# Six-axis handling arm, 100 kg payload

**Who needs it and why**
- Machine shops and foundries that lift castings and gear cases in and out of machine tools, inside fenced cells.
- Dealers build the cells and look after them with their own fitters, so repairs happen on site, with ordinary tools.

**What it must do**
- Carry 100 kg, with its centre of gravity up to 300 mm ahead of the tool face.
- Reach 2,236 mm from the swivel axis to the wrist centre.
- Serve machines all round its foot, with no dead sector.
- Bend the wrist at least 110° each way.
- Move at 90°/s or more on the three main axes and 180°/s or more on the wrist axes.
- Repeat a position within ±0.1 mm.
- Hold the full load when power fails.

**Limits**
- Mass: 850 kg at most.
- Fixed base, sockets included: within 700 x 500 mm.
- Protection: IP54 (coolant mist, swarf, dust).

**What it must fit**
- Cell floor plates with eight M20 threads, at (±145, ±188) and (±188, ±145) mm from the swivel axis.
- Tools to ISO 9409-1-100-6-M8.
- A separate control cabinet with 400 V motor drives.
- On the upper arm, for the tool: two 8 mm air lines, 24 V at 2 A and ten signals.

**Service**
- A fitter can exchange the wrist without opening the other gearing.
- The cables can be exchanged while the arm stays bolted down.
- After a runaway into the end of the swivel's travel, only cheap parts need replacing.

**Volume and cost**
- 400 a year.
- Works cost: 30,000 euros at most.

**Our works**
- We are a machine works with a foundry.
- We cannot grind gear teeth.
- Our mills take no piece longer than about 1 m.

---

**Link lengths and what 100 kg does to them**

I set the shoulder (J2) 300 mm ahead of the swivel axis (J1) and 530 mm above the floor. The lower arm is 890 mm long. The forearm line lies 235 mm above the elbow (J3) and runs 1,020 mm to the wrist centre. Stretched out, that gives 300 + 890 + √(235² + 1,020²) = 2,237 mm.

The tool face is 188 mm beyond the wrist centre, so the load's centre is 488 mm from it. The load alone then asks:
- 981 N x 0.488 m = 479 N m at the wrist bend (J5), and as much at the roll (J4) when the wrist is bent square;
- 981 N x 1.53 m = 1,500 N m at the elbow.

At the shoulder I estimate 4,630 N m for the level arm with 100 kg at the tool face. The further 300 mm adds 294 N m, so about 4,920 N m. This joint governs the layout.

**One plain lower arm, without link or balancer**

A parallel link would let the J3 motor and reducer, 48 kg, sit at the shoulder and save 48 x 9.81 x 0.89 = 420 N m there. It also brings a rod, a crank and their bearings, and limits the angle between the two arms. A balancer relieves J2 too, but is one more unit to buy and service. The cost aim decides for a single-sided arm with the J2 and J3 motors on their joints' axes. The price is that J2 works at its limit.

**Wrist motors behind the elbow**

Each wrist motor weighs 8 kg. With those of J5 and J6 out at the wrist, 16 kg would move about 1 m forward and add some 150 N m at both elbow and shoulder. J2 has none to spare. So all three stand behind the forearm and drive concentric shafts of 35, 25 and 15 mm. The J4 reducer sits at the forearm's front, and the forearm itself does not roll.

The fork turns on the J5 reducer on one side and a 50 mm bore ball bearing on the other. The neck is cut back on the reducer's side so that the fork can swing 125° each way.

The J6 drive crosses the bend axis through a mitre pair, three spur gears and a second mitre pair. The spur gears span 90 mm. Two gears of the same ratio would need 52 and 38 teeth of module 2. The larger would be 54 mm in tip radius, which is the outside radius of the cheek that holds it. An idler allows 30, 19 and 22 teeth.

**A full circle at the base**

Cables outside the base would catch on fixtures, so they rise through the middle of J1. Its motor stands to one side and drives a hollow reducer through a 26-tooth pinion and a 90-tooth centre gear.

A fixed stop 32 mm wide would meet the swivel's 50 mm block at 239 mm radius, (25 + 16)/239 = 10° early on each side. Instead the block pushes a swinging dog aside, and the dog meets a mild steel cup on one of two posts at 181.5°.

With the load at the tool face, the arm stretched out and 140°/s, I estimate 3.6 kJ to absorb. With the load 300 mm ahead of the tool face, 0.5 x 100 x (2.73² - 2.43²) x 2.44² = 460 J come on top, 4.1 kJ in all. The cup folds: round its 26 mm bore, 431 mm² of wall at about 400 N/mm² gives 172 kN, and over 26 mm that takes 4.5 kJ. A bore of 27.5 mm would leave 368 mm² and 3.8 kJ, too little. Block and posts stand in milled pockets, whose walls take the blow off their screws.

The motor's 4,000 rpm would give 4,000 x 6/(34.86 x 90/26) = 199°/s, and twice the energy. So the cabinet cuts J1's power anywhere above 140°/s, and when it nears the end of its travel too fast.

**Drives: need against supply**

Motor torque x ratio x 0.85 efficiency, or the reducer's rating if lower:
- J1: 2,616 N m. From 3.6 kJ the inertia is about 1,200 kg m², so the reducer's 6,400 N m peak brings it to speed in about half a second.
- J2: the motor gives 35 x 192.75 x 0.85 = 5,730 N m; the reducer is rated at 4,900, against 4,920 needed.
- J3: 2,150 N m, which leaves 650 for the upper arm's own weight. That weight's moment is still open; above 650, forearm and wrist must get lighter.
- J4 and J5: 720 N m each, against 479 from the load.
- J6: 360 N m, or 100 kg held 0.37 m off its axis.

J2 runs fastest, at 110/6 x 192.75 = 3,530 rpm, and the motors allow 4,000. The reducers are bought cycloidal units whose own main bearings carry the joints.

The lower arm is held to the J2 carrier by 36 M12 screws. At 65 kN each, friction 0.15 and a mean radius of 97 mm they hold 34,000 N m, against a peak of 11,500.

**Iron to the elbow, aluminium beyond**

Base, swivel, lower arm and elbow housing are sand-cast in ductile iron. It is cheaper and stiffer than aluminium, and the mass limit allows it. Beyond the elbow each kilogram at the wrist costs about 19 N m at J2, so forearm, neck and fork are cast in A356. At 400 a year, patterns and cores pay better than welding hours.

Castings need draft and 3 mm of stock on machined faces. At J2 and J3, the motor's pilot is cut through from the reducer's side and ground together with the reducer's seat, so that the input gear runs true. The lower arm is too long for our mills. The gantry router roughs its hubs in light cuts, and both reducer seats are ground.

Sheet covers and brackets are laser-cut, which needs no press tools.

**Gears without ground flanks**

Quenched gears distort and would need flank grinding. I hob the spur gears from tempered 42CrMo4, nitride them and grind the bores last, from the pitch line. Each mesh has 0.1 mm of backlash. At J1 that is 0.1/112.5 rad, divided by the reducer's 34.86: 0.06 mm at full reach. The mitre gears are bought, hardened and lapped.

**Cables**

The two cabinet sockets sit end to end on a rear panel, which leaves room above them for the air fittings. The box behind the base is 130 mm deep, which keeps the base within its 700 mm. The harness lies in a greased loop in the base drum, on an acetal sheet, and rises through a smooth liner. It then follows a channel in the lower arm's outer face and passes over the elbow. The loop is 696 mm long and twists an estimated 163° each way, or 234°/m if evenly spread; the air hoses bear 250. The upright stretch twists more. By how much is still open: past 250°/m the loop must grow longer. The harness's life is to be tested.

**Assembly and service**

The J1 reducer goes into the base, then follow swivel, J2 drive and lower arm. Elbow, forearm and wrist are built aside. The wrist motors go on after the forearm, one by one, so that their gears and spline can be turned into mesh.

The wrist is a closed unit. With twelve M8 screws out it draws 140 mm forward, and its two shafts leave splined sockets that stay in the forearm. The harness's fixed clamp hangs on the rear panel, so panel, clamp and harness come out through the box.

**Check against the brief**

The lighter elbow housing asked for below is not in the model that follows yet. It holds up the release, as do the drop test of the cup, the trial of J1's power cut, the slip test of the wrist's joint, the harness's wider bend at the elbow and every sum called open.

- 100 kg at 300 mm: missed narrowly at J2, and not yet shown at J3. At full stretch it asks about 4,920 N m of a reducer rated at 4,900. The motor holds it, but reducer life suffers; within 275 mm the rating is kept. With the wrist at its own rated moment J2 would see about 5,200 N m. The elbow housing must lose 5 kg of iron, its strength worked out anew: 5 x 9.81 x 0.89 = 44 N m less brings J2 to about 4,880. That passes only by my estimate, so the first arm must be weighed at J2, and lose more iron if it is over 4,900.
- Reach: met, 2,237 mm against 2,236.
- No dead sector: met, ±180°.
- Wrist bend: met, ±125° against 110°.
- Speeds: the motors' top speeds allow 110°/s at the slowest main axis and 200°/s at the slowest wrist axis. With the full load at full stretch they are to be tested: lifting it at 90°/s takes 4,920 x 1.57/0.85 = 9.1 kW from J2's 5.5 kW motor, which can give that only for a moment. Whether it keeps its torque at 2,890 rpm and stays cool over a work cycle is open; if not, it must be larger.
- Repeatability: to be tested.
- Holding without power: met. The brakes hold 45 x 192.75 = 8,670 N m at J2 against 4,920, 3,620 at J3 against 1,500 from the load, at least 1,150 at J4 and J5 against 479, and 710 at J6, rated at 360.
- Mass: met, 770 kg against 850.
- Fixed base: met, 615 x 438 mm within 700 x 500.
- IP54: to be tested. The drum drains through three 6 mm holes; a foam seal closes the connector box toward it.
- Floor plate, tool flange, cabinet and tool services: met, with eight M20 screws at (±145, ±188) and (±188, ±145) mm, six M8 threads on a 100 mm circle, 400 V motors, two 8 mm air lines, 24 V at 2 A and ten signals.
- Wrist exchange: met. No other gearing is opened. With a plain 40 mm bore, 2 mm wider than the input gear, the J4 reducer's grease room would lie open while the wrist is off. So its carrier is ordered with a 48 mm seat, and the lip seal in it runs on the gear and stays in place without the wrist. The mouths of the shafts are covered until the new wrist goes on.
- Cable exchange: to be tested, above all laying the new loop through the box.
- Runaway: to be tested. With the motor's power cut before the blow, the cup's estimated 4.5 kJ cover the 4.1 of the extreme, and cup, dog and screws are renewed. But the cup's folding force needs a drop test, which must find between 4.1 kJ/26 mm = 158 kN and the 200 that block and posts bear. The cabinet's power cut must be tried too, above 140°/s and near both ends of the travel: without it the blow can have twice the energy, which the cup can't take. Whether J1's bearings and the other reducers outlast the blow is open: at some 4 g on average the load asks 2,000 N m of J5, whose peak is 1,800. If they don't, the cup needs a longer stroke at less force.
- Cost: not costed. Castings, bought units and hours must be summed against the 30,000 euros before release.

Two more weak spots. The harness loop at the elbow bends tighter than its leads like and will wear first. Before release its clips must move to give it a wider bend, which isn't in the model yet. The wrist's twelve screws bear on cast aluminium and are held to 20 kN each. Bare faces would hold 12 x 20 kN x 0.15 x 59 mm = 2,120 N m, against a 1,800 N m peak. That is only 1.18 times the peak, and a slipping joint can work its screws loose and drop the load. So a diamond-coated friction shim lies dry between neck and carrier, with liquid gasket only round its rim; each wrist exchange takes a new one. The joint must still be tested to 1.8 times the peak, 3,240 N m, which asks for a friction of 0.23.

design.py (build123d, millimetres) builds the pieces and their assembly, and ends with product, the parts list, where each made piece names the folder of its shop programs. Its other words: bodies: what moves as one, the first standing still; joins: how the copies of a body hold; joints: a tree, each at 0 in the pose drawn; stops: copies that meet at the end of a range; couples: gears, screws, belts and cables; followers: pushed along until they touch; order: each copy with the way it comes from, and how far; show: about six seconds of the product at work; stands: false if it is held, hung or bolted down; mounted: what a wall, door or bench holds; pushed: stays until it is moved on; part_of: the larger machine; yearly: how many are made in a year; spec: the ratings, loads, sizes and flows of such a product; drives: what moves each axis; tools: tool points with their payload; harnesses: wires and cables with their ends, holds and runs, cut to length. Part 1 of 4:

FILE: design.py
from collections import namedtuple
from functools import cache
from math import acos, atan2, cos, degrees, hypot, pi, radians, sin, sqrt, tan

from build123d import *


# ---------------------------------------------------------------- axes and pose
J2_X, J2_Z = 300, 530  # shoulder axis, from J1 and the floor
ARM_L = 890  # J2 to J3
OFFSET = 235  # J3 to the forearm line
FORE_L = 1020  # along the forearm to the wrist centre
HAND_L = 188  # wrist centre to the tool face
LEAN, RISE, BEND = 35.5, 35.5, 117  # lower arm back from upright, forearm above level, hand down from straight

# ---------------------------------------------------------------- fits and standards
STOCK = 3  # left on cast faces for machining
PRESS = 0.012  # k5: on the diameter of ground seats for bearings, and for keyed hubs that a screw, clip or shoulder holds
SHRINK = 1.0016  # shaft to bore, where only the fit holds a keyed hub along its shaft
SLIP, PILOT_PLAY = 0.04, 0.05  # on the diameter: small pilots g6 in H7, and those of motors and reducers h7 in H7
MILLED_PLAY, WRIST_PLAY = 0.12, 0.06  # on the diameter, for milled seats too large for the boring head: of base and forearm, and of the wrist
BUSH_PLAY = 0.03  # f7: off the diameter of a shaft that runs in a pressed sintered bush
LEAD = 0.6  # lead-in chamfer
EDGE_BREAK = 0.4  # on cut edges that a hand meets; they are drawn square
SEAL_OVER = 0.09  # lip seals are so much larger than their seats
# No machine here grinds flanks. So the spur gears are of tempered steel, hobbed and then nitrided, which needs no quench; their bores are ground last, from the pitch line
BACKLASH = 0.05  # off each tooth
DOWEL_D, DOWEL_L = 8, 16
# The dowels are diamond pins, so that the pilot alone centres: the distance from pilot to pin may differ by 0.16 either way between two pieces.
DOWEL_OVER, DOWEL_PLAY, DOWEL_LAND = 0.02, 0.06, 1.6  # on the diameters of shank (p6) and head, and the width of the two lands
DOWEL_COLLAR_D, DOWEL_COLLAR_T, DOWEL_SINK_D, DOWEL_SUNK = 9.5, 1.8, 10, 2  # a pin is pressed down to its collar, which the link then shuts in its counterbore
ZERO_D, ZERO_DEPTH = 6, 8  # holes for the zeroing pins
SHEET = 3  # covers and brackets
GASKET_T, GASKET_GAP, LIMITER_D = 5, 3.5, 10  # foam under the covers of the box, squeezed 30% down to steel rings on the screws
Thread = namedtuple("Thread", "pitch drill clear head key sink")  # ISO 261, ISO 273, ISO 4762
THREADS = {4: Thread(0.7, 3.3, 4.5, 7, 3, 8), 5: Thread(0.8, 4.2, 5.5, 8.5, 4, 10), 6: Thread(1, 5, 6.6, 10, 5, 11),
           8: Thread(1.25, 6.8, 9, 13, 6, 15), 10: Thread(1.5, 8.5, 11, 16, 8, 18), 12: Thread(1.75, 10.2, 13.5, 18, 10, 20),
           16: Thread(2, 14, 17.5, 24, 14, 26), 20: Thread(2.5, 17.5, 22, 30, 17, 40)}
BEARINGS = {"6900": (10, 22, 6), "6002": (15, 32, 9), "6005": (25, 47, 12),
            "6007": (35, 62, 14), "6010": (50, 80, 16), "6820": (100, 125, 13)}  # ISO 15, with C3 play: bore, outside, width

# ---------------------------------------------------------------- base
FOOT_SIDE, FOOT_EAR, FOOT_T = 205, 219, 30  # half widths between and at the corners
FLARE_R, FLARE_H = 240, 14  # the drum flares into the corners of the foot
ANCHOR_A, ANCHOR_B, ANCHOR_Z, JACK = 145, 188, FOOT_T + 1, 194
DRUM_R, DRUM_TOP_R, BASE_H = 201, 192, 205
BASE_ROOM_R, BASE_MOUTH_R, FLOOR_COVER_R, FLOOR_COVER_Z = 158, 150, 172, 13
GLIDE_T = 2  # acetal on the floor cover, for the harness to slide on
DRAIN_D, DRAIN_R, DRAIN_ANGLES, GUTTER = 6, 146, (150, 180, 210), (60, 20, 5)  # the drum drains through its floor, and by a gutter in the foot that ends under the box
BOX_REAR, BOX_FRONT, BOX_Y, BOX_LOW, BOX_TOP, BOX_WALL, BOX_NECK_Y = -360, -230, 148, 22, 170, 16, 104
BOX_X, BOX_Z = (BOX_REAR + BOX_FRONT) / 2, (BOX_LOW + BOX_TOP) / 2 - 4  # middle of the windows
SIDE_COVER, PANEL = (88, 124), (284, 124)
SIDE_WINDOW, PANEL_WINDOW, BOX_ROOF = (64, 84), (256, 88), 33
Socket = namedtuple("Socket", "x pitch window")  # along the panel: its middle, between its screws, its cut-out
POWER_SOCKET, SIGNAL_SOCKET = Socket(-54, 130, 112), Socket(77.5, 83, 65)  # heavy-duty housings of sizes 24B and 10B, end to end
SOCKET_W, SOCKET_ACROSS, SOCKET_WINDOW, SOCKET_FLANGE, SOCKET_H, SOCKET_BACK = 43, 32, 35, 5, 29, 12
SOCKET_ROW, UPPER_ROW = 18, -27  # down from the panel's middle
BATTERY = (46, 28, 54)
TUNNEL, TUNNEL_Z, SEAL_T, SEAL_BORE, SEAL_DROP, SEAL_SQUEEZE = (160, 92), 92, 20, 28, 12.5, 8  # the way from box to drum, and its foam seal
SEAL_SLIT = 0.4  # seal and gland open here to go round the harness, and close as they are pressed in
AIR_PORTS = ((-14, UPPER_ROW), (-54, UPPER_ROW))  # on the panel
POST_X, POST_Y, POST, POST_CHAMFER = -309, 98, (70, 60, 110), 7
DOG_X, DOG_L, DOG_W, DOG_HUB_R, DOG_SWING = -330, 124, 32, 24, 32
DOG_PIN_D, DOG_PIN_L, DOG_THREAD, DOG_THREAD_L = 25, 70, 20, 27  # ISO 7379
DOG_T = DOG_PIN_L - 0.3  # faced on both sides, for its end play
PAD_D, PAD_L = 35, 44  # the pad on each post
PAD_BORE, PAD_FLOOR = 26, 4  # it is a cup that folds under a blow
PAD_ANGLE, PAD_LEVER, PAD_SEAT = 40, 85, 50  # it stands square to the dog at this swing: along the dog from its pin, and across it to the post
BLOCK_X, BLOCK_OUT, BLOCK_CHAMFER = 239, 42, 7
POST_POCKET, BLOCK_POCKET, STOP_CORNER, STOP_PLAY = 10, 30, 7.5, 0.2  # block and posts stand in pockets, whose walls take the blow off their screws
BLOCK, POST_FLOOR = (40, 50, BLOCK_OUT + BLOCK_POCKET), BOX_TOP - POST_POCKET
STOP_SEAT, STOP_SEAT_X = (90, 260, 8), BOX_X - 12  # the pad on the box, under posts and dog

# ---------------------------------------------------------------- swivel
TABLE_R, TABLE_LOW, TABLE_TOP, TABLE_PAD, REAR_LUG_Y = 196, 252, 292, (142, 192), 95
J1_FACE = 258  # output face of the J1 reducer
J1_MODULE, J1_TEETH = 2.5, (26, 90)  # pinion, centre gear
J1_CENTRES = J1_MODULE * sum(J1_TEETH) / 2
J1_MOTOR_Z, J1_MOTOR_ANGLE, J1_MOTOR_SPIN = 400, 135, 142
PEDESTAL, PEDESTAL_CORNER = 182, 20  # the square under that motor
GEAR_ROOM_R, GEAR_ROOM_TOP, SLEEVE_TOP = 120, 290, 324
SLEEVE_D, SLEEVE_BORE = 80, 72
LINER_BORE, LINER_BELL = 66, 10  # acetal in the sleeve, and the radius of its lower mouth
GLAND_T, GLAND_SQUEEZE = 12, 1.9  # rubber that grips the harness and closes the sleeve's upper mouth
SHOULDER_R, SHOULDER_FAR_R, SHOULDER_NEAR, SHOULDER_FAR = 171, 164, -45, 122
J2_FACE, J2_WALL_Y, J2_MOTOR_Y, J2_RECESS_R, J2_ROOM_R = -80, 60, 80, 123, 138
BUFFER_D, BUFFER_L, BUFFER_Y = 58, 48, -82
WEB_T, WEB = 12, [(-48, 346), (110, 346), (110, 470), (0, 446, 200), (-48, 426, 12)]  # from the upright back along the lug of the backward buffer

# ---------------------------------------------------------------- lower arm
ARM_IN = -47  # its flat inner face
HUB_R, SKIRT_R, ELBOW_HUB_R = 158, 168, 126
ARM_WIDTHS = ((125, 130), (230, 115), (400, 108), (560, 107), (710, 111))  # along the arm, half width
ARM_DEPTHS = ((-175, -102), (-70, -108), (10, -127), (80, -162), (170, -180), (400, -169), (700, -150), (890, -138), (1035, -134))  # along, outer face
HUB_BOSS_R, HUB_FACE, ELBOW_RECESS_R, ELBOW_RECESS_FLOOR = 123, -128, 104, -120
CHANNEL_FLOOR = -78
ARM_PADS = ((205, -146), (598, -141))  # clamp pads: along the arm, face
# Two dishes in the rear edge of the inner face clear the hose clip on the swivel and the J6 motor while the buffers are pressed in
DISH_X, ARM_DISHES = -115, ((397, 34, 48, 23), (696, 30, 44, 11))  # along the arm, radius of floor and of mouth, depth

# ---------------------------------------------------------------- elbow and forearm, along the forearm line
ELBOW_R, ELBOW_NEAR, ELBOW_FAR, SHROUD_FAR = 150, -44, 6, 100
J3_FACE, J3_WALL_Y, J3_MOTOR_Y = -84, 21, 40
MOTOR_X, J6_MOTOR_X, MOTOR_ROW = 126, 91, 32  # wrist motor faces, and the slant of their row
MOTOR_PAD = (103, 103, 10)  # the flanges under the outer two
WRIST_MODULE, J4_TEETH, J5_TEETH = 2, (31, 74), (36, 69)  # pinion, gear
WRIST_CENTRES = WRIST_MODULE * sum(J4_TEETH) / 2
J5_GEAR_X, J4_GEAR_X, GEAR_W = 158, 182, 16
SIDE_PAD_Y, EYE_X = 152, 204
FLANGE_X, FLANGE_R, FLANGE_T, FLANGE_PILOT = 264, 130, 14, 176
TUBE_R, BULGE_R = 66, 93
REAR_BEARING_X, FRONT_BEARING_X = 222, 628  # of the J4 shaft
J4_FACE = 718
J5_BEARING_X = J4_GEAR_X + 5  # in the J4 gear
J4_SHAFT, J5_SHAFT, J6_SHAFT = (202, 678), (155, 652), (133, 610)  # from, to
SMALL_MITRE_FRONT, SMALL_MITRE_END = 16.5, 13.5  # from the apex to each small mitre gear, and to the end of its shaft, with a circlip between them
J5_WRIST_SHAFT, J6_WRIST_SHAFT = (618, FORE_L - 46), (588, FORE_L - SMALL_MITRE_END)  # they are plugged into the two long shafts, and come off with the wrist
ShaftSpline = namedtuple("ShaftSpline", "module teeth bore start end neck")  # bore: of its socket; the hob runs out in the neck
J5_SPLINE, J6_SPLINE = ShaftSpline(0.7, 28, 19, J5_WRIST_SHAFT[0], 636, 9), ShaftSpline(0.5, 22, 10.5, 594, J6_SHAFT[1] - 1, 7)
SOCKET_PAST = 1.5  # their sockets are broached so much deeper
SPLINE_MODULE, SPLINE_TEETH, SPLINE_END, SPLINE_PLAY = 1, 28, 153, 0.25  # of the hub on the J6 shaft, and the play behind it

# ---------------------------------------------------------------- wrist, from its centre
NECK_FLANGE_R, NECK_FLANGE_L, NECK_R = 73, 50, 49
NECK_FACE = J4_FACE - FORE_L
J5_FACE, NECK_FAR, NECK_NOSE = -32, 48, 49
RING_R, RING_OUT, RING_IN = 103, -56, -34
CHEEK_R, CHEEK_IN, CHEEK_OUT, CHEEK_END = 54, 50, 77, 126
GUSSET_X, GUSSET_T = 60, 16  # the far cheek thickens from here to its root
ROUND_COVER_OUT, OBLONG_COVER_OUT = -98, 99
J6_FACE = 170
CHEEK_SEAL_W = 9  # fitted width of a V-ring of size 80
TRANSFER_TEETH = (30, 19, 22)  # cross shaft, idler, lay shaft
IDLER_X = WRIST_MODULE * sum(TRANSFER_TEETH[:2]) / 2
LAY_X = IDLER_X + WRIST_MODULE * sum(TRANSFER_TEETH[1:]) / 2
CARTRIDGE_D, CARTRIDGE_IN, CARTRIDGE_OUT, CARTRIDGE_SEAT = 44, 34.5, 76, 65
TRANSFER_IN, TRANSFER_OUT = 79, 90  # faces of the transfer gears
MITRE_TEETH, LARGE_MITRE_BACK, SHORT_MITRE_BACK, SMALL_MITRE_BACK = 20, 66, 46, 34  # mounting distances
TOOL_D, TOOL_CIRCLE, TOOL_PILOT = 125, 100, 63  # ISO 9409-1-100-6-M8

# ---------------------------------------------------------------- bought units
# From the output face inward: carrier radius, length, ring radius, ring from and to, flange radius, flange from and to, bolt radius; torques in N m.
# J2 has the frame of an RV-500N. The others are frames that the supplier builds for robot makers, and are rated by their mass: J1 between RV-200C and RV-320C,
# J3 between RV-160N and RV-380N, J4 (a solid type with its large sun gear bored, and a seal's seat in its carrier) and J5 between RV-60N and RV-80N, J6 under RV-42N
Reducer = namedtuple("Reducer", "carrier length ring start end flange front back bolts ratio kg rated peak")
REDUCERS = {1: Reducer(152, 105, 167, 10, 98, 192, 26, 53, 178, 34.86, 70, 2650, 6400),
            2: Reducer(126.5, 137, 142, 12, 122, 162.5, 52, 82, 152.5, 192.75, 57, 4900, 11500),
            3: Reducer(102, 102, 119.5, 20, 90, 140, 32, 54, 130, 145, 28, 2150, 4500),
            4: Reducer(66, 72, 74, 7, 66, 90, 30, 52, 81, 41, 8.5, 720, 1800),
            5: Reducer(67, 58, 79, 5, 52, 93, 24, 40, 87, 50, 8, 720, 1800),
            6: Reducer(55, 52, 67, -9, 46, 82, 6, 26, 74.5, 81, 5.5, 360, 900)}
# Square, lengths of stator, brake and encoder, encoder width, face to power socket, pilot, bolt circle, screw, shaft, shaft length, key width, end thread; rated kW, N m and A; N m that the brake holds.
Motor = namedtuple("Motor", "side stator brake encoder cap socket pilot circle screw shaft reach key thread kg kw torque amps holds")
MOTORS = {"J1": Motor(180, 135, 75, 45, 90, 113, 114.3, 200, 12, 35, 79, 10, 8, 29, 4, 25.5, 14, 30),
          "J2": Motor(180, 137, 32, 44, 130, 90, 114.3, 200, 12, 35, 79, 10, 8, 31, 5.5, 35, 22, 45),
          "J3": Motor(180, 82, 30, 40, 80, 60, 114.3, 200, 12, 35, 79, 10, 8, 20, 3, 19.1, 13, 25),
          "Wrist": Motor(100, 105, 35, 32, 76, 83, 95, 115, 8, 19, 40, 6, 6, 8, 1.4, 8.9, 6, 12)}
MOTOR_COLLAR = 6  # from a motor's face to the shoulder of its shaft
END_GAP, LARGE_WASHER_T, SMALL_WASHER_T = 1, 8, 6  # a pinion's end washer stands clear of the shaft's end, and bridges the bore under the screw's full preload
KEYS = {5: (5, 3), 6: (6, 3.5), 8: (5, 2.5), 10: (8, 5), 12: (6, 3.5)}  # DIN 6885, 8 and 12 of the low form: width: height, depth in the shaft


# ================================================================ frames
def facing(way, x=0, y=0, z=0, spin=0):
    """A place whose own z points the named way."""
    turn = {"+X": (0, 90, 0), "-X": (0, -90, 0), "+Y": (-90, 0, 0), "-Y": (90, 0, 0), "+Z": (0, 0, 0), "-Z": (180, 0, 0)}[way]
    return Pos(x, y, z) * Rot(*turn) * Rot(0, 0, spin)


def polar(r, angle):
    return r * cos(radians(angle)), r * sin(radians(angle))


def evenly(count, start=0, spread=(0,)):
    """Angles of count even groups, each with members at the angles of spread."""
    return [start + k * 360 / count + s for k in range(count) for s in spread]


def around(frame, r, angles, z=0, way="+Z"):
    return [frame * facing(way, *polar(r, a), z) for a in angles]


def corners(frame, x, y):
    return [frame * Pos(i * x, j * y) for i in (-1, 1) for j in (-1, 1)]


FLOOR = Location()
SHOULDER = Pos(J2_X, 0, J2_Z)
ARM = SHOULDER * Rot(0, -LEAN, 0)  # z along the lower arm
ELBOW = ARM * Pos(0, 0, ARM_L) * Rot(0, LEAN - RISE, 0)  # x along the forearm
FORE = ELBOW * Pos(0, 0, OFFSET)
ROW = FORE * Rot(-MOTOR_ROW, 0, 0)  # y along the row of wrist motors
WRIST = FORE * Pos(FORE_L, 0, 0)
HAND = WRIST * Rot(0, BEND, 0)  # x toward the tool
LINE = FORE * facing("+X")  # z along the forearm line
CROSS, IDLER, LAY = (HAND * facing("+Y", x) for x in (0, IDLER_X, LAY_X))
UNIT = {1: facing("-Z", z=J1_FACE), 2: SHOULDER * facing("+Y", y=J2_FACE), 3: ELBOW * facing("+Y", y=J3_FACE),
        4: FORE * facing("-X", J4_FACE), 5: HAND * facing("-Y", y=J5_FACE), 6: HAND * facing("-X", J6_FACE)}
# z along the shaft, x toward the sockets
MOTOR = {1: facing("-Z", *polar(J1_CENTRES, J1_MOTOR_ANGLE), J1_MOTOR_Z, spin=J1_MOTOR_SPIN),
         2: SHOULDER * facing("-Y", y=J2_MOTOR_Y, spin=-90), 3: ELBOW * facing("-Y", y=J3_MOTOR_Y, spin=180),
         4: ROW * facing("+X", MOTOR_X, WRIST_CENTRES, spin=180), 5: ROW * facing("+X", MOTOR_X, -WRIST_CENTRES, spin=180),
         6: ROW * facing("+X", J6_MOTOR_X, spin=180)}
MOTOR_KIND = {1: "J1", 2: "J2", 3: "J3", 4: "Wrist", 5: "Wrist", 6: "Wrist"}
PANEL_AT = facing("-X", BOX_REAR - GASKET_GAP, 0, BOX_Z, spin=90)  # x along the robot's y, y down
SIDE_COVERS = [facing("-Y", BOX_X, -BOX_Y - GASKET_GAP, BOX_Z), facing("+Y", BOX_X, BOX_Y + GASKET_GAP, BOX_Z)]
SOCKETS = {s: PANEL_AT * Pos(s.x, SOCKET_ROW, SHEET) for s in (POWER_SOCKET, SIGNAL_SOCKET)}
BATTERY_AT = PANEL_AT * facing("-Z", 101, UPPER_ROW + 1)
TUNNEL_SEAL_AT = facing("+X", -205, 0, TUNNEL_Z, spin=90)  # y up
EARTH_BOSS, LUG_T, TOOTHED_T = 4, 1, 0.7  # a boss in the box and a spot on the panel, both masked from the paint, each with a toothed washer under its lug
EARTHS = [facing("-X", BOX_FRONT - BOX_WALL - EARTH_BOSS, -106, BOX_Z - 28), PANEL_AT * facing("-Z", -88, UPPER_ROW)]
POSTS = [facing("-Z", POST_X, -POST_Y, POST_FLOOR + POST[2]), facing("+Z", POST_X, POST_Y, POST_FLOOR)]  # alike, the first turned over
PAD_ON_POST = Pos(DOG_X - POST_X, -POST_Y, POST[2] / 2) * Rot(0, 0, PAD_ANGLE) * facing("-Y", PAD_LEVER, PAD_SEAT)
POST_PADS = [post * PAD_ON_POST for post in POSTS]
BLOCK_AT = facing("-Z", BLOCK_X, 0, TABLE_LOW + BLOCK_POCKET)
GLAND_AT = Pos(0, 0, SLEEVE_TOP - GLAND_T - 1.5)
TABLE_SIDES = [facing("-Y", 0, -TABLE_PAD[1], 273), facing("+Y", 0, TABLE_PAD[1], 273)]
SWIVEL_BUFFERS = [facing("+X", 207, BUFFER_Y, 290), facing("+Z", -22, BUFFER_Y, 364)]
ELBOW_BUFFERS = [ELBOW * facing("-Z", 198, BUFFER_Y, 132), ELBOW * facing("-X", 54, BUFFER_Y - 6, 183)]
# A dowel clocks each link on its reducer's carrier, and the seventh the forearm on the elbow housing; z points into the piece that it is pressed in, x away from the pilot
DOWELS = {n: face * Rot(0, 0, angle) * Pos(r, 0) for n, (face, r, angle) in enumerate((
    (UNIT[1], 136, 105), (UNIT[2], 104, 60), (UNIT[3], 80, 93), (UNIT[4], 59, 0),
    (WRIST * facing("-Y", y=J5_FACE), 56.5, 150), (UNIT[6], 44, 120), (LINE * facing("-Z", z=FLANGE_X), 111, -18)), 1)}
# Each axis has a reamed hole on either side of its joint. At zero (lower arm upright, forearm level, wrist straight) the pins in them lie in one plane
# through the axis, and a slotted gauge slips over both. The mate of the hole for J6 is the dowel hole of the tool flange.
ZEROS = {"base": {1: Rot(0, 0, 65) * facing("+X", DRUM_R - 1, 0, 160)},
         "swivel": {1: Rot(0, 0, 65) * Pos(180, 0, TABLE_TOP), 2: SHOULDER * Rot(0, 20, 0) * Pos(0, 22, SHOULDER_R + 1)},
         "lower arm": {2: ARM * Rot(0, 20, 0) * facing("+Y", 0, ARM_IN, 182), 3: ARM * facing("-X", 1 - ELBOW_HUB_R, -95, ARM_L)},
         "elbow": {3: ELBOW * facing("-X", -ELBOW_R, -8)},
         "forearm": {4: FORE * facing("-Y", 638, -BULGE_R)},
         "neck": {4: WRIST * facing("-Y", NECK_FACE + 8, -NECK_FLANGE_R - 1), 5: WRIST * Rot(0, -24, 0) * Pos(0, -22, 68)},
         "fork": {5: HAND * Rot(0, -24, 0) * Pos(0, (RING_OUT + RING_IN) / 2, RING_R + 2), 6: HAND * facing("-Z", 134, 0, -80)}}

# ================================================================ screws
# All are of class 12.9. Those that turn, or end in a grease room or in the box, are set in locking sealant
# Heads on cast aluminium are drawn to 200 MPa under them: the forearm's to 22 kN (50 N m), the J4 carrier's on their washers to 20 kN (30 N m).
Bolts = namedtuple("Bolts", "size length grip places finish", defaults=("blackened steel",))  # places: under the head, z toward the driver
IVORY = "#ebe8d8 paint"


def ring_bolts(n, size, length, angles, finish=IVORY):
    r = REDUCERS[n]
    return Bolts(size, length, r.back - r.front, around(UNIT[n], r.bolts, angles, r.front, "-Z"), finish)


def motor_bolts(axes, length, grip):
    m = MOTORS[MOTOR_KIND[axes[0]]]
    return Bolts(m.screw, length, grip, [p for n in axes for p in around(MOTOR[n], m.circle / 2, evenly(4, 45), -grip, "-Z")])


NECK_WASHER = (8.4, 15, 1.6)  # ISO 7092
COVER_ANGLES = [side * a for side in (-1, 1) for a in (21, 33, *(82 + 11.25 * k for k in range(8)))]
OBLONG_POINTS = [(x, side * z) for x, z in (polar(47, 155), polar(47, 100), (52, 45), (104, 38)) for side in (-1, 1)]
BOLTS = {
    # The floor screws go on into the floor plate of the cell, and are drawn down to the floor
    "Floor screw": Bolts(20, ANCHOR_Z, ANCHOR_Z, corners(Pos(0, 0, ANCHOR_Z), ANCHOR_A, ANCHOR_B) + corners(Pos(0, 0, ANCHOR_Z), ANCHOR_B, ANCHOR_A)),
    "Floor cover screw": Bolts(6, 16, SHEET + GLIDE_T, around(FLOOR, 161, evenly(6, 30), FLOOR_COVER_Z - GLIDE_T - SHEET, "-Z")),
    "Side cover screw": Bolts(6, 16, SHEET + GASKET_GAP, [p for c in SIDE_COVERS for p in corners(c * Pos(0, 0, SHEET), 29, 52)]),
    "Panel screw": Bolts(6, 16, SHEET + GASKET_GAP, [PANEL_AT * Pos(x, y, SHEET) for x in (-127, 23.5, 127) for y in (-53, 53)]),  # the middle ones lie between the sockets' levers
    "Socket screw": Bolts(4, 12, SOCKET_FLANGE + SHEET, [p for s, at in SOCKETS.items() for p in corners(at * Pos(0, 0, SOCKET_FLANGE), s.pitch / 2, SOCKET_ACROSS / 2)]),
    "Earth screw": Bolts(6, 12, LUG_T + TOOTHED_T, [at * Pos(0, 0, LUG_T + TOOTHED_T) for at in EARTHS], "zinc steel"),
    "Battery screw": Bolts(4, 8, SHEET, [BATTERY_AT * facing("-Z", x, 0, -SHEET) for x in (-15, 15)]),
    "Box screw": Bolts(6, 10, 0, [Pos(x, side * y, BOX_TOP - 1) for x, y in ((-329, 136), (-254, 101)) for side in (-1, 1)]),  # they close the threads for accessories
    "Post screw": Bolts(16, 130, POST[2], [Pos((pad * Pos(x, 0, -14.5)).position) * Pos(0, 0, POST[2] / 2) for pad in POST_PADS for x in (-15, 15)]),
    "Stop pad screw": Bolts(6, 16, PAD_FLOOR, [pad * Pos(0, 0, PAD_FLOOR) for pad in POST_PADS]),
    "Block screw": Bolts(12, 80, BLOCK[2] - 12, [BLOCK_AT * Pos(0, y, BLOCK[2] - 12) for y in (-11, 11)]),
    "Sleeve screw": Bolts(6, 16, 6, around(UNIT[1], 50, evenly(4, 45), REDUCERS[1].length + 6)),
    "Liner screw": Bolts(4, 10, LINER_BELL - 5, around(UNIT[1], 51, evenly(4), REDUCERS[1].length + 6 + LINER_BELL - 5)),
    "J1 ring screw": ring_bolts(1, 12, 50, evenly(16)),
    "J1 carrier screw": Bolts(16, 130, REDUCERS[1].length, around(UNIT[1], 136, evenly(3, 60 - J1_MOTOR_ANGLE, (-22, 0, 22)), REDUCERS[1].length)),
    "J2 ring screw": ring_bolts(2, 12, 50, evenly(24, 7.5)),
    "J2 carrier screw": Bolts(12, 70, J2_FACE - HUB_FACE, around(UNIT[2], 104, evenly(3, 0, range(-42, 43, 12)), HUB_FACE - J2_FACE, "-Z")
                              + around(UNIT[2], 84, evenly(3, 0, range(-21, 22, 14)), HUB_FACE - J2_FACE, "-Z")),
    "J3 ring screw": ring_bolts(3, 12, 40, evenly(12, 8)),
    "J3 carrier screw": Bolts(16, 60, J3_FACE - ELBOW_RECESS_FLOOR, around(UNIT[3], 78, evenly(3, 33, (-11, 11)), ELBOW_RECESS_FLOOR - J3_FACE, "-Z")),
    "J3 small carrier screw": Bolts(10, 55, J3_FACE - ELBOW_RECESS_FLOOR, around(UNIT[3], 90, evenly(3, 33, (-29, 29)), ELBOW_RECESS_FLOOR - J3_FACE, "-Z")),
    "Motor screw": motor_bolts((1, 2, 3), 35, 18),
    "Wrist motor screw": motor_bolts((4, 5, 6), 25, 11),
    "J1 pinion screw": Bolts(8, 25, END_GAP + LARGE_WASHER_T, [MOTOR[1] * Pos(0, 0, MOTORS["J1"].reach + END_GAP + LARGE_WASHER_T)]),
    "Input screw": Bolts(8, 45, 30, [MOTOR[n] * Pos(0, 0, MOTORS["J2"].reach + 30) for n in (2, 3)]),
    "Wrist pinion screw": Bolts(6, 20, END_GAP + SMALL_WASHER_T, [MOTOR[n] * Pos(0, 0, MOTORS["Wrist"].reach + END_GAP + SMALL_WASHER_T) for n in (4, 5)]),
    "Forearm screw": Bolts(12, 35, FLANGE_T, around(LINE, 111, evenly(10), FLANGE_X + FLANGE_T)),
    "J4 ring screw": ring_bolts(4, 6, 35, evenly(20)),
    "J4 carrier screw": Bolts(8, 55, NECK_FLANGE_L - 8 + NECK_WASHER[2], around(UNIT[4], 59, evenly(6, 30, (-9, 9)), 8 - NECK_FLANGE_L - NECK_WASHER[2], "-Z"), "zinc steel"),
    "J5 carrier screw": Bolts(10, 65, 47, around(WRIST * facing("-Y", y=J5_FACE), 56.5, evenly(2, 90, (-36, -12, 12, 36)), 47)),
    "Round cover screw": Bolts(5, 50, 37, around(UNIT[5], REDUCERS[5].bolts, COVER_ANGLES, REDUCERS[5].front + 37)),
    "Trunnion screw": Bolts(5, 16, 6, around(WRIST * facing("+Y"), 33, evenly(6, 30), NECK_FAR + 6)),
    "Cartridge screw": Bolts(4, 16, 6, around(LAY, 27.5, evenly(4, 45), CARTRIDGE_SEAT + 6)),
    "Oblong cover screw": Bolts(5, 25, 15, [CROSS * Pos(x, y, CHEEK_OUT + 15) for x, y in OBLONG_POINTS]),
    "J6 ring screw": ring_bolts(6, 5, 30, evenly(4, 45, (-12, -4, 4, 12))),
    "Tool flange screw": Bolts(8, 20, 8, around(UNIT[6], 22, evenly(6), -3, "-Z") + around(UNIT[6], 44, evenly(3, 60, (-12, 12)), -8, "-Z")),
}
# Grease plugs M10, whose taper draws tight in the parallel threads of these faces, set in sealant: each room is filled through one while another is open.
# The flat joints of the rooms, under motors, carriers, forearm and oblong cover, are closed with liquid gasket; on the J4 carrier it goes only round the rim of the dry friction shim
PLUG_D, PLUG_L, PLUG_PROUD, PLUG_TAPER = 10, 8, 2, 1 / 16  # the taper of DIN 158
FORE_PLUG_ANGLES = evenly(2, -52)
PLUGS = {"swivel": [MOTOR[1] * facing("+X", 76, 0, 62), TABLE_SIDES[1] * Pos(9, 0, 6), *(SHOULDER * facing("+Y", 0, SHOULDER_FAR, z) for z in (137, -137))],
         "lower arm": [ARM * facing("-Y", -10, HUB_FACE, -50), ARM * facing("-Y", -12, ELBOW_RECESS_FLOOR, ARM_L - 30)],
         "elbow": [ELBOW * facing("+Y", 0, J3_MOTOR_Y, -98), *(ROW * facing("-X", MOTOR_X + 2, -25 * side, 66 * side) for side in (1, -1))],
         "forearm": [LINE * Rot(0, 0, a) * facing("+X", 94, 0, 616) for a in FORE_PLUG_ANGLES],
         "round cover": [HAND * facing("-Y", y=ROUND_COVER_OUT)], "neck": [WRIST * Pos(0, 14, NECK_R + 0.5)],
         "oblong cover": [CROSS * Pos(x, 0, OBLONG_COVER_OUT) for x in (-22, LAY_X + 18)],
         "base": [Rot(0, 0, 101.25) * facing("+X", DRUM_R - 1.2, 0, J1_FACE - REDUCERS[1].end + 12)],
         "fork": [HAND * facing("-Y", 108, -68), HAND * facing("-Z", LAY_X - 3, 27, -29.5)]}

# ================================================================ cable clips and brackets
TRUNK_D, HOSE_D, BRANCH_D, CLIP_T = 29, 44, 13, 3  # the harness below and above the swivel, and to one motor
PORT_THREAD, PORT_D, PORT_UP, PORT_Z = 20, 20.5, 34, (104, 72, 40)  # the user's air and signal ports
HOSE_GUIDE_AT = Pos(0, -TABLE_PAD[1] - 6, TABLE_TOP) * Rot(0, 0, -90)
CLAMP_PLATE_AT = FORE * facing("-Y", y=-SIDE_PAD_Y)
PORT_BRACKET_AT = FORE * facing("+Y", 238, SIDE_PAD_Y)
# The fixed clamp of J1 hangs on the panel, so that panel, clamp and harness come out of the box as one
TRUNK_CLIP_REACH, TRUNK_CLIP_SIDE = 132, TRUNK_D / 2 + 14
TRUNK_BRACKET_AT = facing("+X", BOX_REAR - GASKET_GAP, 0, TUNNEL_Z - SEAL_DROP + TRUNK_D / 2 + CLIP_T + 2 * SHEET)
PORTS = [PANEL_AT * Pos(*p, SHEET) for p in AIR_PORTS] + [PORT_BRACKET_AT * facing("+X", 2 * SHEET, -z, PORT_UP) for z in PORT_Z]
# Each clip: the face under its screw, with y along the harness, and its bore.
CLIPS = {"base": (TRUNK_BRACKET_AT * facing("+X", 2 * SHEET, TRUNK_CLIP_SIDE, TRUNK_CLIP_REACH, 90), TRUNK_D),
         "swivel": (Pos(-70, -61, 330) * Rot(0, 0, 138) * facing("+X"), HOSE_D),
         "table": (facing("+Z", -14, -140, 316, 62), HOSE_D),
         "arm low": (ARM * facing("-Y", 38, ARM_PADS[0][1], ARM_PADS[0][0] - 14), HOSE_D),
         "arm high": (ARM * facing("-Y", 34, ARM_PADS[1][1], ARM_PADS[1][0] + 15), HOSE_D),
         "elbow": (CLAMP_PLATE_AT * facing("+Z", 120, -13, SHEET, -32), HOSE_D),
         "eye": (FORE * facing("-X", EYE_X, -60, 122, 180), HOSE_D),
         "shoulder": (facing("+Z", 52, 102, 362), BRANCH_D),
         "ports": (PORT_BRACKET_AT * Pos(-52, 52, SHEET), BRANCH_D),
         "pedestal": (facing("+Z", -232, 72, 350, -J1_MOTOR_SPIN), BRANCH_D)}  # beside the J1 motor
BOLTS |= {
    "Clip screw": Bolts(6, 12, CLIP_T, [at * Pos(0, 0, CLIP_T) for at, _ in CLIPS.values()], "zinc steel"),
    "Pad screw": Bolts(6, 10, 0, [ARM * facing("-Y", 41, face, along + step) for (along, face), step in zip(ARM_PADS, (14, -15))]),
    "Trunk bracket screw": Bolts(6, 12, 2 * SHEET, [TRUNK_BRACKET_AT * facing("-Z", -12, y, -SHEET) for y in (24, 58)]),
    "Hose guide screw": Bolts(6, 12, SHEET, [HOSE_GUIDE_AT * Pos(-19, y, SHEET) for y in (-38, 38)]),
    "Bracket screw": Bolts(8, 16, SHEET, [FORE * facing(way, 212, side * (SIDE_PAD_Y + SHEET), z) for way, side in (("-Y", -1), ("+Y", 1)) for z in (-21, 21)]),
}


def clip_at(name):
    k = list(CLIPS).index(name)
    return slice(k, k + 1)


def loop_centre(bore):
    return facing("+Y", -bore / 2 - 14, 0, bore / 2 + CLIP_T)


# ================================================================ machined features
# Every place has its z toward the tool. A seat is a round recess or face whose floor lies at the place, a flat is an oblong one.
Seat = namedtuple("Seat", "place d height inner fit", defaults=(0, False))
Flat = namedtuple("Flat", "place length width height corner", defaults=(10.5,))
Lead = namedtuple("Lead", "place d")  # the chamfer at the far mouth of a through bore
# An edge that is broken, round a boss (side 1) or a hollow (-1); the cutter's tip may dip so far below it. So much of its -y end is spared, where it runs into the casting.
Rim = namedtuple("Rim", "place sketch side dip spared", defaults=(1, 1.8, 0))
Holes = namedtuple("Holes", "places d depth thread tapped sink sink_height ream point bare", defaults=(0, 0, 0, 0, False, 140, False))  # bare: nothing covers the mouth, so its edge is broken


def threaded(places, size, depth, drilled=0):
    t = THREADS[size]
    return Holes(places, t.drill, drilled or depth + 2 * t.pitch, size, depth, bare=True)


def tapped(name, which=slice(None), past=2):
    """The threads that a set of screws goes into, so many pitches past their tips."""
    b = BOLTS[name]
    return threaded([p * Pos(0, 0, -b.grip) for p in b.places[which]], b.size, b.length - b.grip + past * THREADS[b.size].pitch)._replace(bare=False)


def passing(name, which=slice(None), sunk=0, sink=0):
    """The clearance holes of a set of screws, counterbored if they are sunk."""
    b = BOLTS[name]
    return Holes(b.places[which], THREADS[b.size].clear, b.grip + 0.5, sink=(sink or THREADS[b.size].sink) * bool(sunk), sink_height=sunk)


def dowel_hole(n):
    """The dowel's hole in the piece that it clocks."""
    return Holes([DOWELS[n] * facing("+Z")], DOWEL_D, DOWEL_L / 2 + 1, ream=True)


def dowel_seat(n):
    """The counterbored hole that the dowel is pressed in."""
    return Holes([DOWELS[n] * facing("-Z", z=DOWEL_SUNK)], DOWEL_D, DOWEL_L / 2 + 1 - DOWEL_SUNK, sink=DOWEL_SINK_D, sink_height=DOWEL_SUNK, ream=True)


def zero_holes(name):
    return Holes(list(ZEROS[name].values()), ZERO_D, ZERO_DEPTH, ream=True, point=118, bare=True)


def local(frame, *cuts):
    """Features given on the robot, in the coordinates of the piece that stands at frame."""
    back = frame.inverse()
    return [c._replace(places=[back * p for p in c.places]) if isinstance(c, Holes) else c._replace(place=back * c.place) for c in cuts]


def outline(profile):
    """The corners of a half section (r, z); a third number chamfers that corner."""
    points = []
    for k, (r, z, *edge) in enumerate(profile):
        for other in (profile[k - 1], profile[(k + 1) % len(profile)]) if edge else ():
            step = edge[0] / hypot(other[0] - r, other[1] - z)
            points.append((r + (other[0] - r) * step, z + (other[1] - z) * step))
        points += [] if edge else [(r, z)]
    return points


def shape(points, plane=Plane.XY):
    """A sketch through corners (x, y); a third number rounds that corner."""
    bends = []
    for k, (x, y, *radius) in enumerate(points):
        corner = Vector(x, y)
        back, on = ((Vector(*points[i % len(points)][:2]) - corner).normalized() for i in (k - 1, k + 1))
        half = radians(back.get_angle(on)) / 2
        bends.append([corner + v * radius[0] for v in (back / tan(half), (back + on).normalized() * (1 / sin(half) - 1), on / tan(half))] if radius else [corner])
    edges = []
    for last, bend in zip(bends[-1:] + bends, bends):
        edges += [Edge.make_line(last[-1], bend[0])] + ([Edge.make_three_point_arc(*bend)] if len(bend) > 1 else [])
    with BuildSketch(plane) as sketch:
        add(Face(Wire(edges)))
    return sketch.sketch


def oblong(length, width, radius, place=FLOOR):
    with BuildSketch(Plane(place)) as sketch:
        RectangleRounded(length, width, radius)
    return sketch.sketch


def disc(r):
    with BuildSketch() as sketch:
        Circle(r)
    return sketch.sketch


def spun(points):
    """A cast body of revolution about z; a third number rounds a corner."""
    with BuildPart() as body:
        revolve(shape(points, Plane.XZ), Axis.Z)
    return body.part


def turned(profile):
    return spun(outline(profile))


def ring(inner, outer, start, end):
    return spun([(inner, start), (outer, start), (outer, end), (inner, end)])


def block(x, y, z, radius=0):
    """A block between two values on each axis, with rounded edges."""
    with BuildPart() as body:
        with Locations((sum(x) / 2, sum(y) / 2, sum(z) / 2)):
            Box(x[1] - x[0], y[1] - y[0], z[1] - z[0])
        if radius:
            fillet(body.edges(), radius)
    return body.part


def side_plane(y):
    """For side views: x forward, y up, at this y of the piece."""
    return Plane.XZ.offset(-y)


def removed(cut):
    """The solids that one feature takes away."""
    if isinstance(cut, Flat):
        with BuildPart() as pocket:
            extrude(oblong(cut.length, cut.width, cut.corner), cut.height)
        return [cut.place * pocket.part]
    if isinstance(cut, Lead):
        return [cut.place * spun([(0, -2 * LEAD), (cut.d / 2 - LEAD, -2 * LEAD), (cut.d / 2 + 2 * LEAD, LEAD), (0, LEAD)])]
    if isinstance(cut, Seat):
        r, top = cut.d / 2, cut.height
        mouth = [(r, top - LEAD), (r + LEAD, top)] if cut.fit else [(r, top)]
        return [cut.place * spun([(cut.inner / 2, 0), (r, 0), *mouth, (cut.inner / 2, top)])]
    r, top = cut.d / 2, max(cut.sink_height, 0.5)
    wall = [(0, -cut.depth - r / tan(radians(cut.point / 2))), (r, -cut.depth)] + ([(r, -cut.tapped), (cut.thread / 2, -cut.tapped)] if cut.thread else [])
    wall += [(wall[-1][0], 0), (cut.sink / 2, 0), (cut.sink / 2, top)] if cut.sink else [(wall[-1][0], top)]
    drill = spun([*wall, (0, top)])
    return [p * drill for p in cut.places]


def machine(cuts):
    """Cuts the features into the part that is being built."""
    for kind in ((Seat, Flat), (Holes, Lead)):
        if tools := [tool for cut in cuts if isinstance(cut, kind) for tool in removed(cut)]:
            add(tools, mode=Mode.SUBTRACT)


def ring_seat(n, play=0):
    """The face and pilot bore for the ring of a reducer."""
    r = REDUCERS[n]
    return Seat(UNIT[n] * facing("-Z", z=r.end + 1), 2 * r.ring + play, r.end + 1 - r.back, 2 * r.carrier - 20, True)


def motor_pilot(n):
    m = MOTORS[MOTOR_KIND[n]]
    return Seat(MOTOR[n] * facing("-Z", z=5), m.pilot, 5, m.pilot - 60, True)


def motor_bore(n, wall):
    """A motor's pilot that is cut through the wall from the reducer's side, and ground in one set-up with the ring's seat, so that the sun gear runs true."""
    d = MOTORS[MOTOR_KIND[n]].pilot
    return Seat(MOTOR[n] * Pos(0, 0, -STOCK - 1), d, wall + STOCK + 1, d - 40, True), Lead(MOTOR[n] * facing("-Z"), d)


# ================================================================ base
FOOT_CORNER = [(92, -FOOT_SIDE, 60), (128, -FOOT_EAR, 30), (FOOT_EAR, -FOOT_EAR, 30), (FOOT_EAR, -128, 30), (FOOT_SIDE, -92, 60)]
FOOT_PLAN = [(x * c - y * s, x * s + y * c, r) for c, s in ((1, 0), (0, 1), (-1, 0), (0, -1)) for x, y, r in FOOT_CORNER]
BASE_CUTS = [
    Flat(facing("-Z"), 2 * FOOT_EAR + 24, 2 * FOOT_EAR + 24, STOCK),
    Seat(facing("-Z", z=FLOOR_COVER_Z), 2 * FLOOR_COVER_R + 2, FLOOR_COVER_Z, 2 * BASE_MOUTH_R - 20),
    Flat(facing("-Z", -190, 0, GUTTER[2]), *GUTTER, STOP_CORNER),
    Rim(facing("-Z"), shape(FOOT_PLAN)),
    tapped("Floor cover screw"),
    Seat(Pos(0, 0, BASE_H), 2 * DRUM_R, STOCK, 2 * BASE_MOUTH_R - 10),
    ring_seat(1, MILLED_PLAY),
    Flat(Pos(STOP_SEAT_X, 0, BOX_TOP), 110, 280, STOCK),
    *(Flat(Pos(POST_X, y, POST_FLOOR), POST[0] + STOP_PLAY, POST[1] + STOP_PLAY, POST_POCKET + 1, STOP_CORNER) for y in (-POST_Y, POST_Y)),
    Rim(Pos(0, 0, BASE_H), disc(DRUM_TOP_R + 0.2)),  # with the draft over its stock
    Rim(Pos(STOP_SEAT_X, 0, BOX_TOP), oblong(*STOP_SEAT), dip=0.9),
    *(Rim(Pos(POST_X, y, BOX_TOP), oblong(POST[0] + STOP_PLAY, POST[1] + STOP_PLAY, STOP_CORNER), -1) for y in (-POST_Y, POST_Y)),
    tapped("J1 ring screw"),
    tapped("Post screw", past=4),
    Holes([p * Pos(0, 0, -3) for p in BOLTS["Floor screw"].places], 22, FOOT_T - 1.5, sink=40, sink_height=FLARE_H - 2),
    threaded([Pos(DOG_X, 0, BOX_TOP)], DOG_THREAD, BOX_ROOF + 7),
    threaded(corners(Pos(0, 0, FOOT_T), JACK, JACK), 12, FOOT_T + 4),  # jacking threads
    tapped("Box screw"),
    tapped("Side cover screw"),
    tapped("Panel screw"),
    tapped("Earth screw", slice(1)),
    threaded(PLUGS["base"], 10, 13, 36),  # drain of the J1 reducer
    zero_holes("base"),
]


@cache
def base_outside():
    plan = shape(FOOT_PLAN, Plane.XY.offset(-STOCK))
    relief = spun([(0, -STOCK), (14, -STOCK), (12, 5), (0, 5)])
    with BuildPart() as base:
        add(spun([(0, -STOCK), (320, -STOCK), (320, FOOT_T), (FLARE_R, FOOT_T, 30), (DRUM_R + 1.5, FOOT_T + FLARE_H, 12), (DRUM_R - 1.5, 178, 10),
                  (DRUM_TOP_R + 1, 190, 10), (DRUM_TOP_R, BASE_H + STOCK), (0, BASE_H + STOCK)]))
        loft([plan, Pos(0, 0, BASE_H + 10) * scale(plan, 0.98, about=(0, 0, 0), mode=Mode.PRIVATE)], ruled=True, mode=Mode.INTERSECT)
        add(block((BOX_REAR, BOX_FRONT), (-BOX_Y, BOX_Y), (BOX_LOW, BOX_TOP - 1), 6))
        add(block((BOX_X, -150), (-BOX_NECK_Y, BOX_NECK_Y), (BOX_LOW + 2, BOX_TOP - 3), 8))
        extrude(oblong(*STOP_SEAT, Pos(STOP_SEAT_X, 0, BOX_TOP - 2)), STOCK + 2)  # pad for the J1 stop
        with GridLocations(2 * JACK, 2 * JACK, 2, 2):  # reliefs under the jacking threads
            add(relief, mode=Mode.SUBTRACT)
    return base.part


@cache
def base_room():
    """The hollow of drum and box."""
    with BuildPart() as room:
        add(spun([(0, -20), (BASE_MOUTH_R, -20), (BASE_MOUTH_R, 20, 20), (BASE_ROOM_R, 70, 20), (BASE_ROOM_R, BASE_H + 20), (0, BASE_H + 20)]))
        add(block((BOX_REAR + BOX_WALL, BOX_FRONT - BOX_WALL), (BOX_WALL - BOX_Y, BOX_Y - BOX_WALL), (BOX_LOW + BOX_WALL, BOX_TOP - BOX_ROOF), 8))
        add(block((BOX_X, -100), (-TUNNEL[0] / 2, TUNNEL[0] / 2), (TUNNEL_Z - TUNNEL[1] / 2, TUNNEL_Z + TUNNEL[1] / 2), 12))
        extrude(oblong(*PANEL_WINDOW, 12, PANEL_AT), 30, both=True)
        for cover in SIDE_COVERS:
            extrude(oblong(*SIDE_WINDOW, 12, cover), 30, both=True)
    return room.part


def base_casting():
    with BuildPart() as base:
        add(base_outside())
        add(base_room(), mode=Mode.SUBTRACT)
        add(EARTHS[0] * spun([(0, 0), (10, 0), (11, -EARTH_BOSS - 1), (0, -EARTH_BOSS - 1)]))
    return base.part


def make_base():
    with BuildPart() as base:
        add(base_casting())
        machine(BASE_CUTS)
    return base.part


# ================================================================ swivel
TABLE_CLAMPS = Holes([Pos(x, y, TABLE_TOP) for x, y in ((-74, -172), (74, -172), (74, 172))], 6.8, 42, bare=True)  # clamping holes
SWIVEL_CUTS = [
    Flat(facing("-Z", BLOCK_X, 0, TABLE_LOW), 70, 80, STOCK),
    Flat(BLOCK_AT, BLOCK[0] + STOP_PLAY, BLOCK[1] + STOP_PLAY, BLOCK_POCKET + 1, STOP_CORNER),
    Seat(facing("-Z", z=J1_FACE), 2 * REDUCERS[1].carrier, J1_FACE - TABLE_LOW, 2 * GEAR_ROOM_R - 10, True),
    Seat(facing("-Z", z=GEAR_ROOM_TOP + 12), BEARINGS["6820"][1], 12, 60, True),
    Seat(facing("-Z", z=GEAR_ROOM_TOP + 14), 116, 2, 60),
    Seat(facing("-Z", z=SLEEVE_TOP + 1), SLEEVE_D, SLEEVE_TOP - GEAR_ROOM_TOP - 13, 0, True),
    tapped("J1 carrier screw"),
    tapped("Block screw"),
    dowel_hole(1),
    Flat(MOTOR[1] * facing("-Z"), 200, 200, STOCK),
    Rim(MOTOR[1] * facing("-Z"), oblong(PEDESTAL, PEDESTAL, PEDESTAL_CORNER)),
    motor_pilot(1),
    Seat(UNIT[2] * facing("-Z", z=REDUCERS[2].back), 2 * REDUCERS[2].flange + 2, J2_FACE + REDUCERS[2].back - SHOULDER_NEAR, 250),
    ring_seat(2),
    tapped("J2 ring screw"),
    Seat(MOTOR[2] * facing("-Z"), 2 * J2_RECESS_R, STOCK, 70),  # it runs out in the wall, and leaves no edge
    *motor_bore(2, J2_MOTOR_Y - J2_WALL_Y),
    tapped("Motor screw", slice(8), 4),
    *(threaded([at], 10, depth) for at, depth in zip(SWIVEL_BUFFERS, (22, 25))),
    threaded([facing("-Y", 194, BUFFER_Y - 34, 290), facing("-Y", -22, BUFFER_Y - 36, 352)], 6, 10),  # in the sides of the buffers' lugs
    threaded([facing("-Y", -237, -REAR_LUG_Y, 282), facing("+Y", -237, REAR_LUG_Y, 282)], 8, 14),
    threaded([side * Pos(x, 0, 6) for side in TABLE_SIDES for x in (-117, 117)], 16, 24),  # for the fork-lift brackets
    threaded([side * Pos(x, 0, 6) for side in TABLE_SIDES for x in (-33, 33)], 10, 16),
    threaded(PLUGS["swivel"][:1], 10, 13, 40),
    threaded(PLUGS["swivel"][1:2], 10, 13, 82),
    threaded(PLUGS["swivel"][2:], 10, 13, SHOULDER_FAR - J2_WALL_Y + 4),  # they open in the floor of the J2 reducer's room
    *(tapped("Clip screw", clip_at(name)) for name in ("swivel", "table", "shoulder", "pedestal")),
    tapped("Hose guide screw"),
    zero_holes("swivel"),
]

def shoulder_side(r, y):
    """The side view of the shoulder drum and of the upright that it flows into."""
    with BuildSketch(side_plane(y)) as side:
        with BuildLine():
            at = [Vector(J2_X, J2_Z) + Vector(*polar(r, a)) for a in (-34, 50, 158)]
            drum, chin = ThreePointArc(*at), (J2_X - 230 + r, TABLE_TOP - 22)
            FilletPolyline(at[2], (60, 385), (60, TABLE_TOP - 22), radius=80)
            Line((60, TABLE_TOP - 22), chin)
            TangentArc(at[0], chin, tangent=-(drum % 0))
        make_face()
    return side.sketch


@cache
def swivel_casting():
    low = TABLE_LOW
    with BuildPart() as upright:
        loft([shoulder_side(SHOULDER_R, SHOULDER_NEAR), shoulder_side(SHOULDER_FAR_R, SHOULDER_FAR)], ruled=True)
        fillet(upright.faces().sort_by(Axis.Y)[-1].edges().filter_by(lambda e: e.center().Z > TABLE_TOP), 12)
    with BuildPart() as pedestal:
        loft([oblong(side, side, r, MOTOR[1] * Pos(0, 0, z)) for side, r, z in
              ((PEDESTAL, PEDESTAL_CORNER, -STOCK), (PEDESTAL, PEDESTAL_CORNER, 26), (152, 50, 48), (152, 50, 76), (130, 55, J1_MOTOR_Z - low))], ruled=True)
    with BuildPart() as nose:  # it holds the stop block, and ends in a ledge under the shoulder
        extrude(oblong(150, 92, 26, Pos(208, 0, low)), 36)
        add(spun([(0, low), (264, low), (290, low + 28), (290, low + 40), (0, low + 40)]), rotation=(0, 0, 180), mode=Mode.INTERSECT)
    with BuildPart() as swivel:
        add(spun([(0, low), (TABLE_R, low), (TABLE_R - 1, TABLE_TOP, 5), (158, TABLE_TOP, 10), (142, 310, 14), (82, 310, 6), (74, SLEEVE_TOP, 5), (0, SLEEVE_TOP)]))
        x, y = TABLE_PAD
        pad = [(-x, 100), (-x, y + 6, 5), (-96, y + 6, 4), (-90, y, 4), (-56, y, 4), (-50, y + 6, 4)]
        pad += [(-a, *rest) for a, *rest in reversed(pad)]
        extrude(shape(pad + [(-a, -b, *rest) for a, b, *rest in pad], Plane.XY.offset(low)), TABLE_TOP - low, dir=(0, 0, 1))
        add(upright.part)
        add(pedestal.part)
        add(nose.part)
        extrude(oblong(44, 54, 4, Pos(BLOCK_X, 0, low + 1)), -STOCK - 1)
        extrude(oblong(100, 2 * REAR_LUG_Y, 10, Pos(-208, 0, low)), TABLE_TOP - low + 10)  # rear lug
        extrude(oblong(80, 82, 6, Pos(167, BUFFER_Y + 7, low)), 74)  # lug of the forward J2 buffer
        add(block((-58, 80), (BUFFER_Y - 36, SHOULDER_NEAR - 2), (270, 364), 6))  # lug of the backward J2 buffer
        extrude(shape(WEB, side_plane(SHOULDER_NEAR)), WEB_T, dir=(0, 1, 0))
        add(block((WEB[0][0], 72), (SHOULDER_NEAR - 8, SHOULDER_NEAR + 2), (WEB[0][1], 362)))
        add(SHOULDER * Rot(0, 20, 0) * block((-22, 22), (-30, 40), (150, SHOULDER_R + 1), 3))  # pad of the zero mark
        add(CLIPS["swivel"][0] * block((-32, 30), (-12, 12), (-26, 0), 2))
        for name in ("shoulder", "table", "pedestal"):
            add(CLIPS[name][0] * spun([(0, 0), (11, 0, 2), (16, 285 - CLIPS[name][0].position.Z), (0, 285 - CLIPS[name][0].position.Z)]))
        # the rooms
        add(spun([(0, low - 1), (GEAR_ROOM_R, low - 1), (GEAR_ROOM_R, GEAR_ROOM_TOP, 2), (SLEEVE_D / 2 - STOCK, GEAR_ROOM_TOP),
                  (SLEEVE_D / 2 - STOCK, SLEEVE_TOP - STOCK - 1), (SLEEVE_D / 2 + 2, SLEEVE_TOP + 1), (0, SLEEVE_TOP + 1)]), mode=Mode.SUBTRACT)
        add([block((-34, 58), (-92, -38), (SLEEVE_TOP + 1, SLEEVE_TOP + 19), 8), block((148, 178), (-102, -60), (low - 10, 308), 8)], mode=Mode.SUBTRACT)
        add(MOTOR[1] * spun([(0, -5), (50, -5), (44, J1_MOTOR_Z - J1_FACE - 6, 3), (0, J1_MOTOR_Z - J1_FACE - 6)]), mode=Mode.SUBTRACT)
        add(SHOULDER * facing("+Y") * spun([(0, SHOULDER_NEAR - 1), (J2_ROOM_R + 1, SHOULDER_NEAR - 1), (J2_ROOM_R, J2_WALL_Y, 3), (45, J2_WALL_Y), (45, J2_MOTOR_Y + STOCK),
                                            (J2_RECESS_R, J2_MOTOR_Y + STOCK), (J2_RECESS_R + 3, SHOULDER_FAR + 1), (0, SHOULDER_FAR + 1)]), mode=Mode.SUBTRACT)
        extrude(shape([(84, 308, 14), (130, 300, 60), (215, 314, 60), (267, 314, 20), (327, 360, 4), (217, 360, 140), (134, 466, 80), (132, 504, 2), (84, 386, 30)],
                      side_plane(SHOULDER_NEAR + 22)), 200, dir=(0, 1, 0), mode=Mode.SUBTRACT)
    return swivel.part


def make_swivel():
    with BuildPart() as swivel:
        add(swivel_casting())
        machine([*SWIVEL_CUTS, TABLE_CLAMPS])
    return swivel.part


# ================================================================ lower arm
SHOULDER_RELIEF, ELBOW_RELIEF = J2_FACE + 6, J3_FACE + 14  # as cast, 6 clear of the rings and screw heads that turn over them
ARM_EARS = [(Rot(0, 34, 0), BUFFER_Y - 1, 276), (Pos(0, 0, ARM_L) * Rot(0, -128.5, 0), BUFFER_Y - 16, 214)]  # about its hub, y, reach
ARM_CUTS = local(
    ARM,
    Seat(UNIT[2], 2 * REDUCERS[2].carrier, SHOULDER_RELIEF - J2_FACE, 128, True),
    Seat(UNIT[3], 2 * REDUCERS[3].carrier, ELBOW_RELIEF - J3_FACE, 108, True),
    Seat(SHOULDER * facing("-Y", y=HUB_FACE), 2 * HUB_BOSS_R + 2, STOCK, 132),
    Seat(ELBOW * facing("-Y", y=ELBOW_RECESS_FLOOR), 2 * (ELBOW_RECESS_R - 2), STOCK, 112),  # it runs out in the wall, and leaves no edge
    Rim(SHOULDER * facing("-Y", y=HUB_FACE), disc(HUB_BOSS_R - 1.7)),  # with the draft over its stock
    passing("J2 carrier screw"),
    passing("J3 carrier screw"),
    passing("J3 small carrier screw"),
    dowel_hole(2),
    dowel_hole(3),
    threaded(PLUGS["lower arm"], 10, 13, 26),
    tapped("Clip screw", slice(3, 5)),
    tapped("Pad screw"),
    zero_holes("lower arm"),
)


def arm_side(inset, y):
    """The side view of the lower arm, inset for draft."""
    low, high = 22, 7  # degrees at which the flanks leave the hubs
    with BuildSketch(side_plane(y)) as side:
        with BuildLine():
            a, b = Vector(*polar(HUB_R - inset, low)), Vector(0, ARM_L) + Vector(*polar(ELBOW_HUB_R - inset, -high))
            flank = Spline(a, *((half - inset, along) for along, half in ARM_WIDTHS), b, tangents=(polar(1, 90 + low), polar(1, 90 - high)))
            mirror(flank, Plane.YZ)
            ThreePointArc(a, (0, inset - HUB_R), (-a.X, a.Y))
            ThreePointArc(b, (0, ARM_L + ELBOW_HUB_R - inset), (-b.X, b.Y))
        make_face()
    return side.sketch


def arm_ear(reach, width, back):
    """A lug that a buffer meets: its face in the plane x = 0, its round tip at z = reach."""
    def section(x, tip):
        return shape([(-width / 2 - 3, 106), (width / 2 + 3, 106), (width / 2, tip, width / 2 - 1), (-width / 2, tip, width / 2 - 1)], Plane.YZ.offset(x))
    with BuildPart() as ear:
        loft([section(0, reach), section(-back, reach - 8)], ruled=True)
    return ear.part
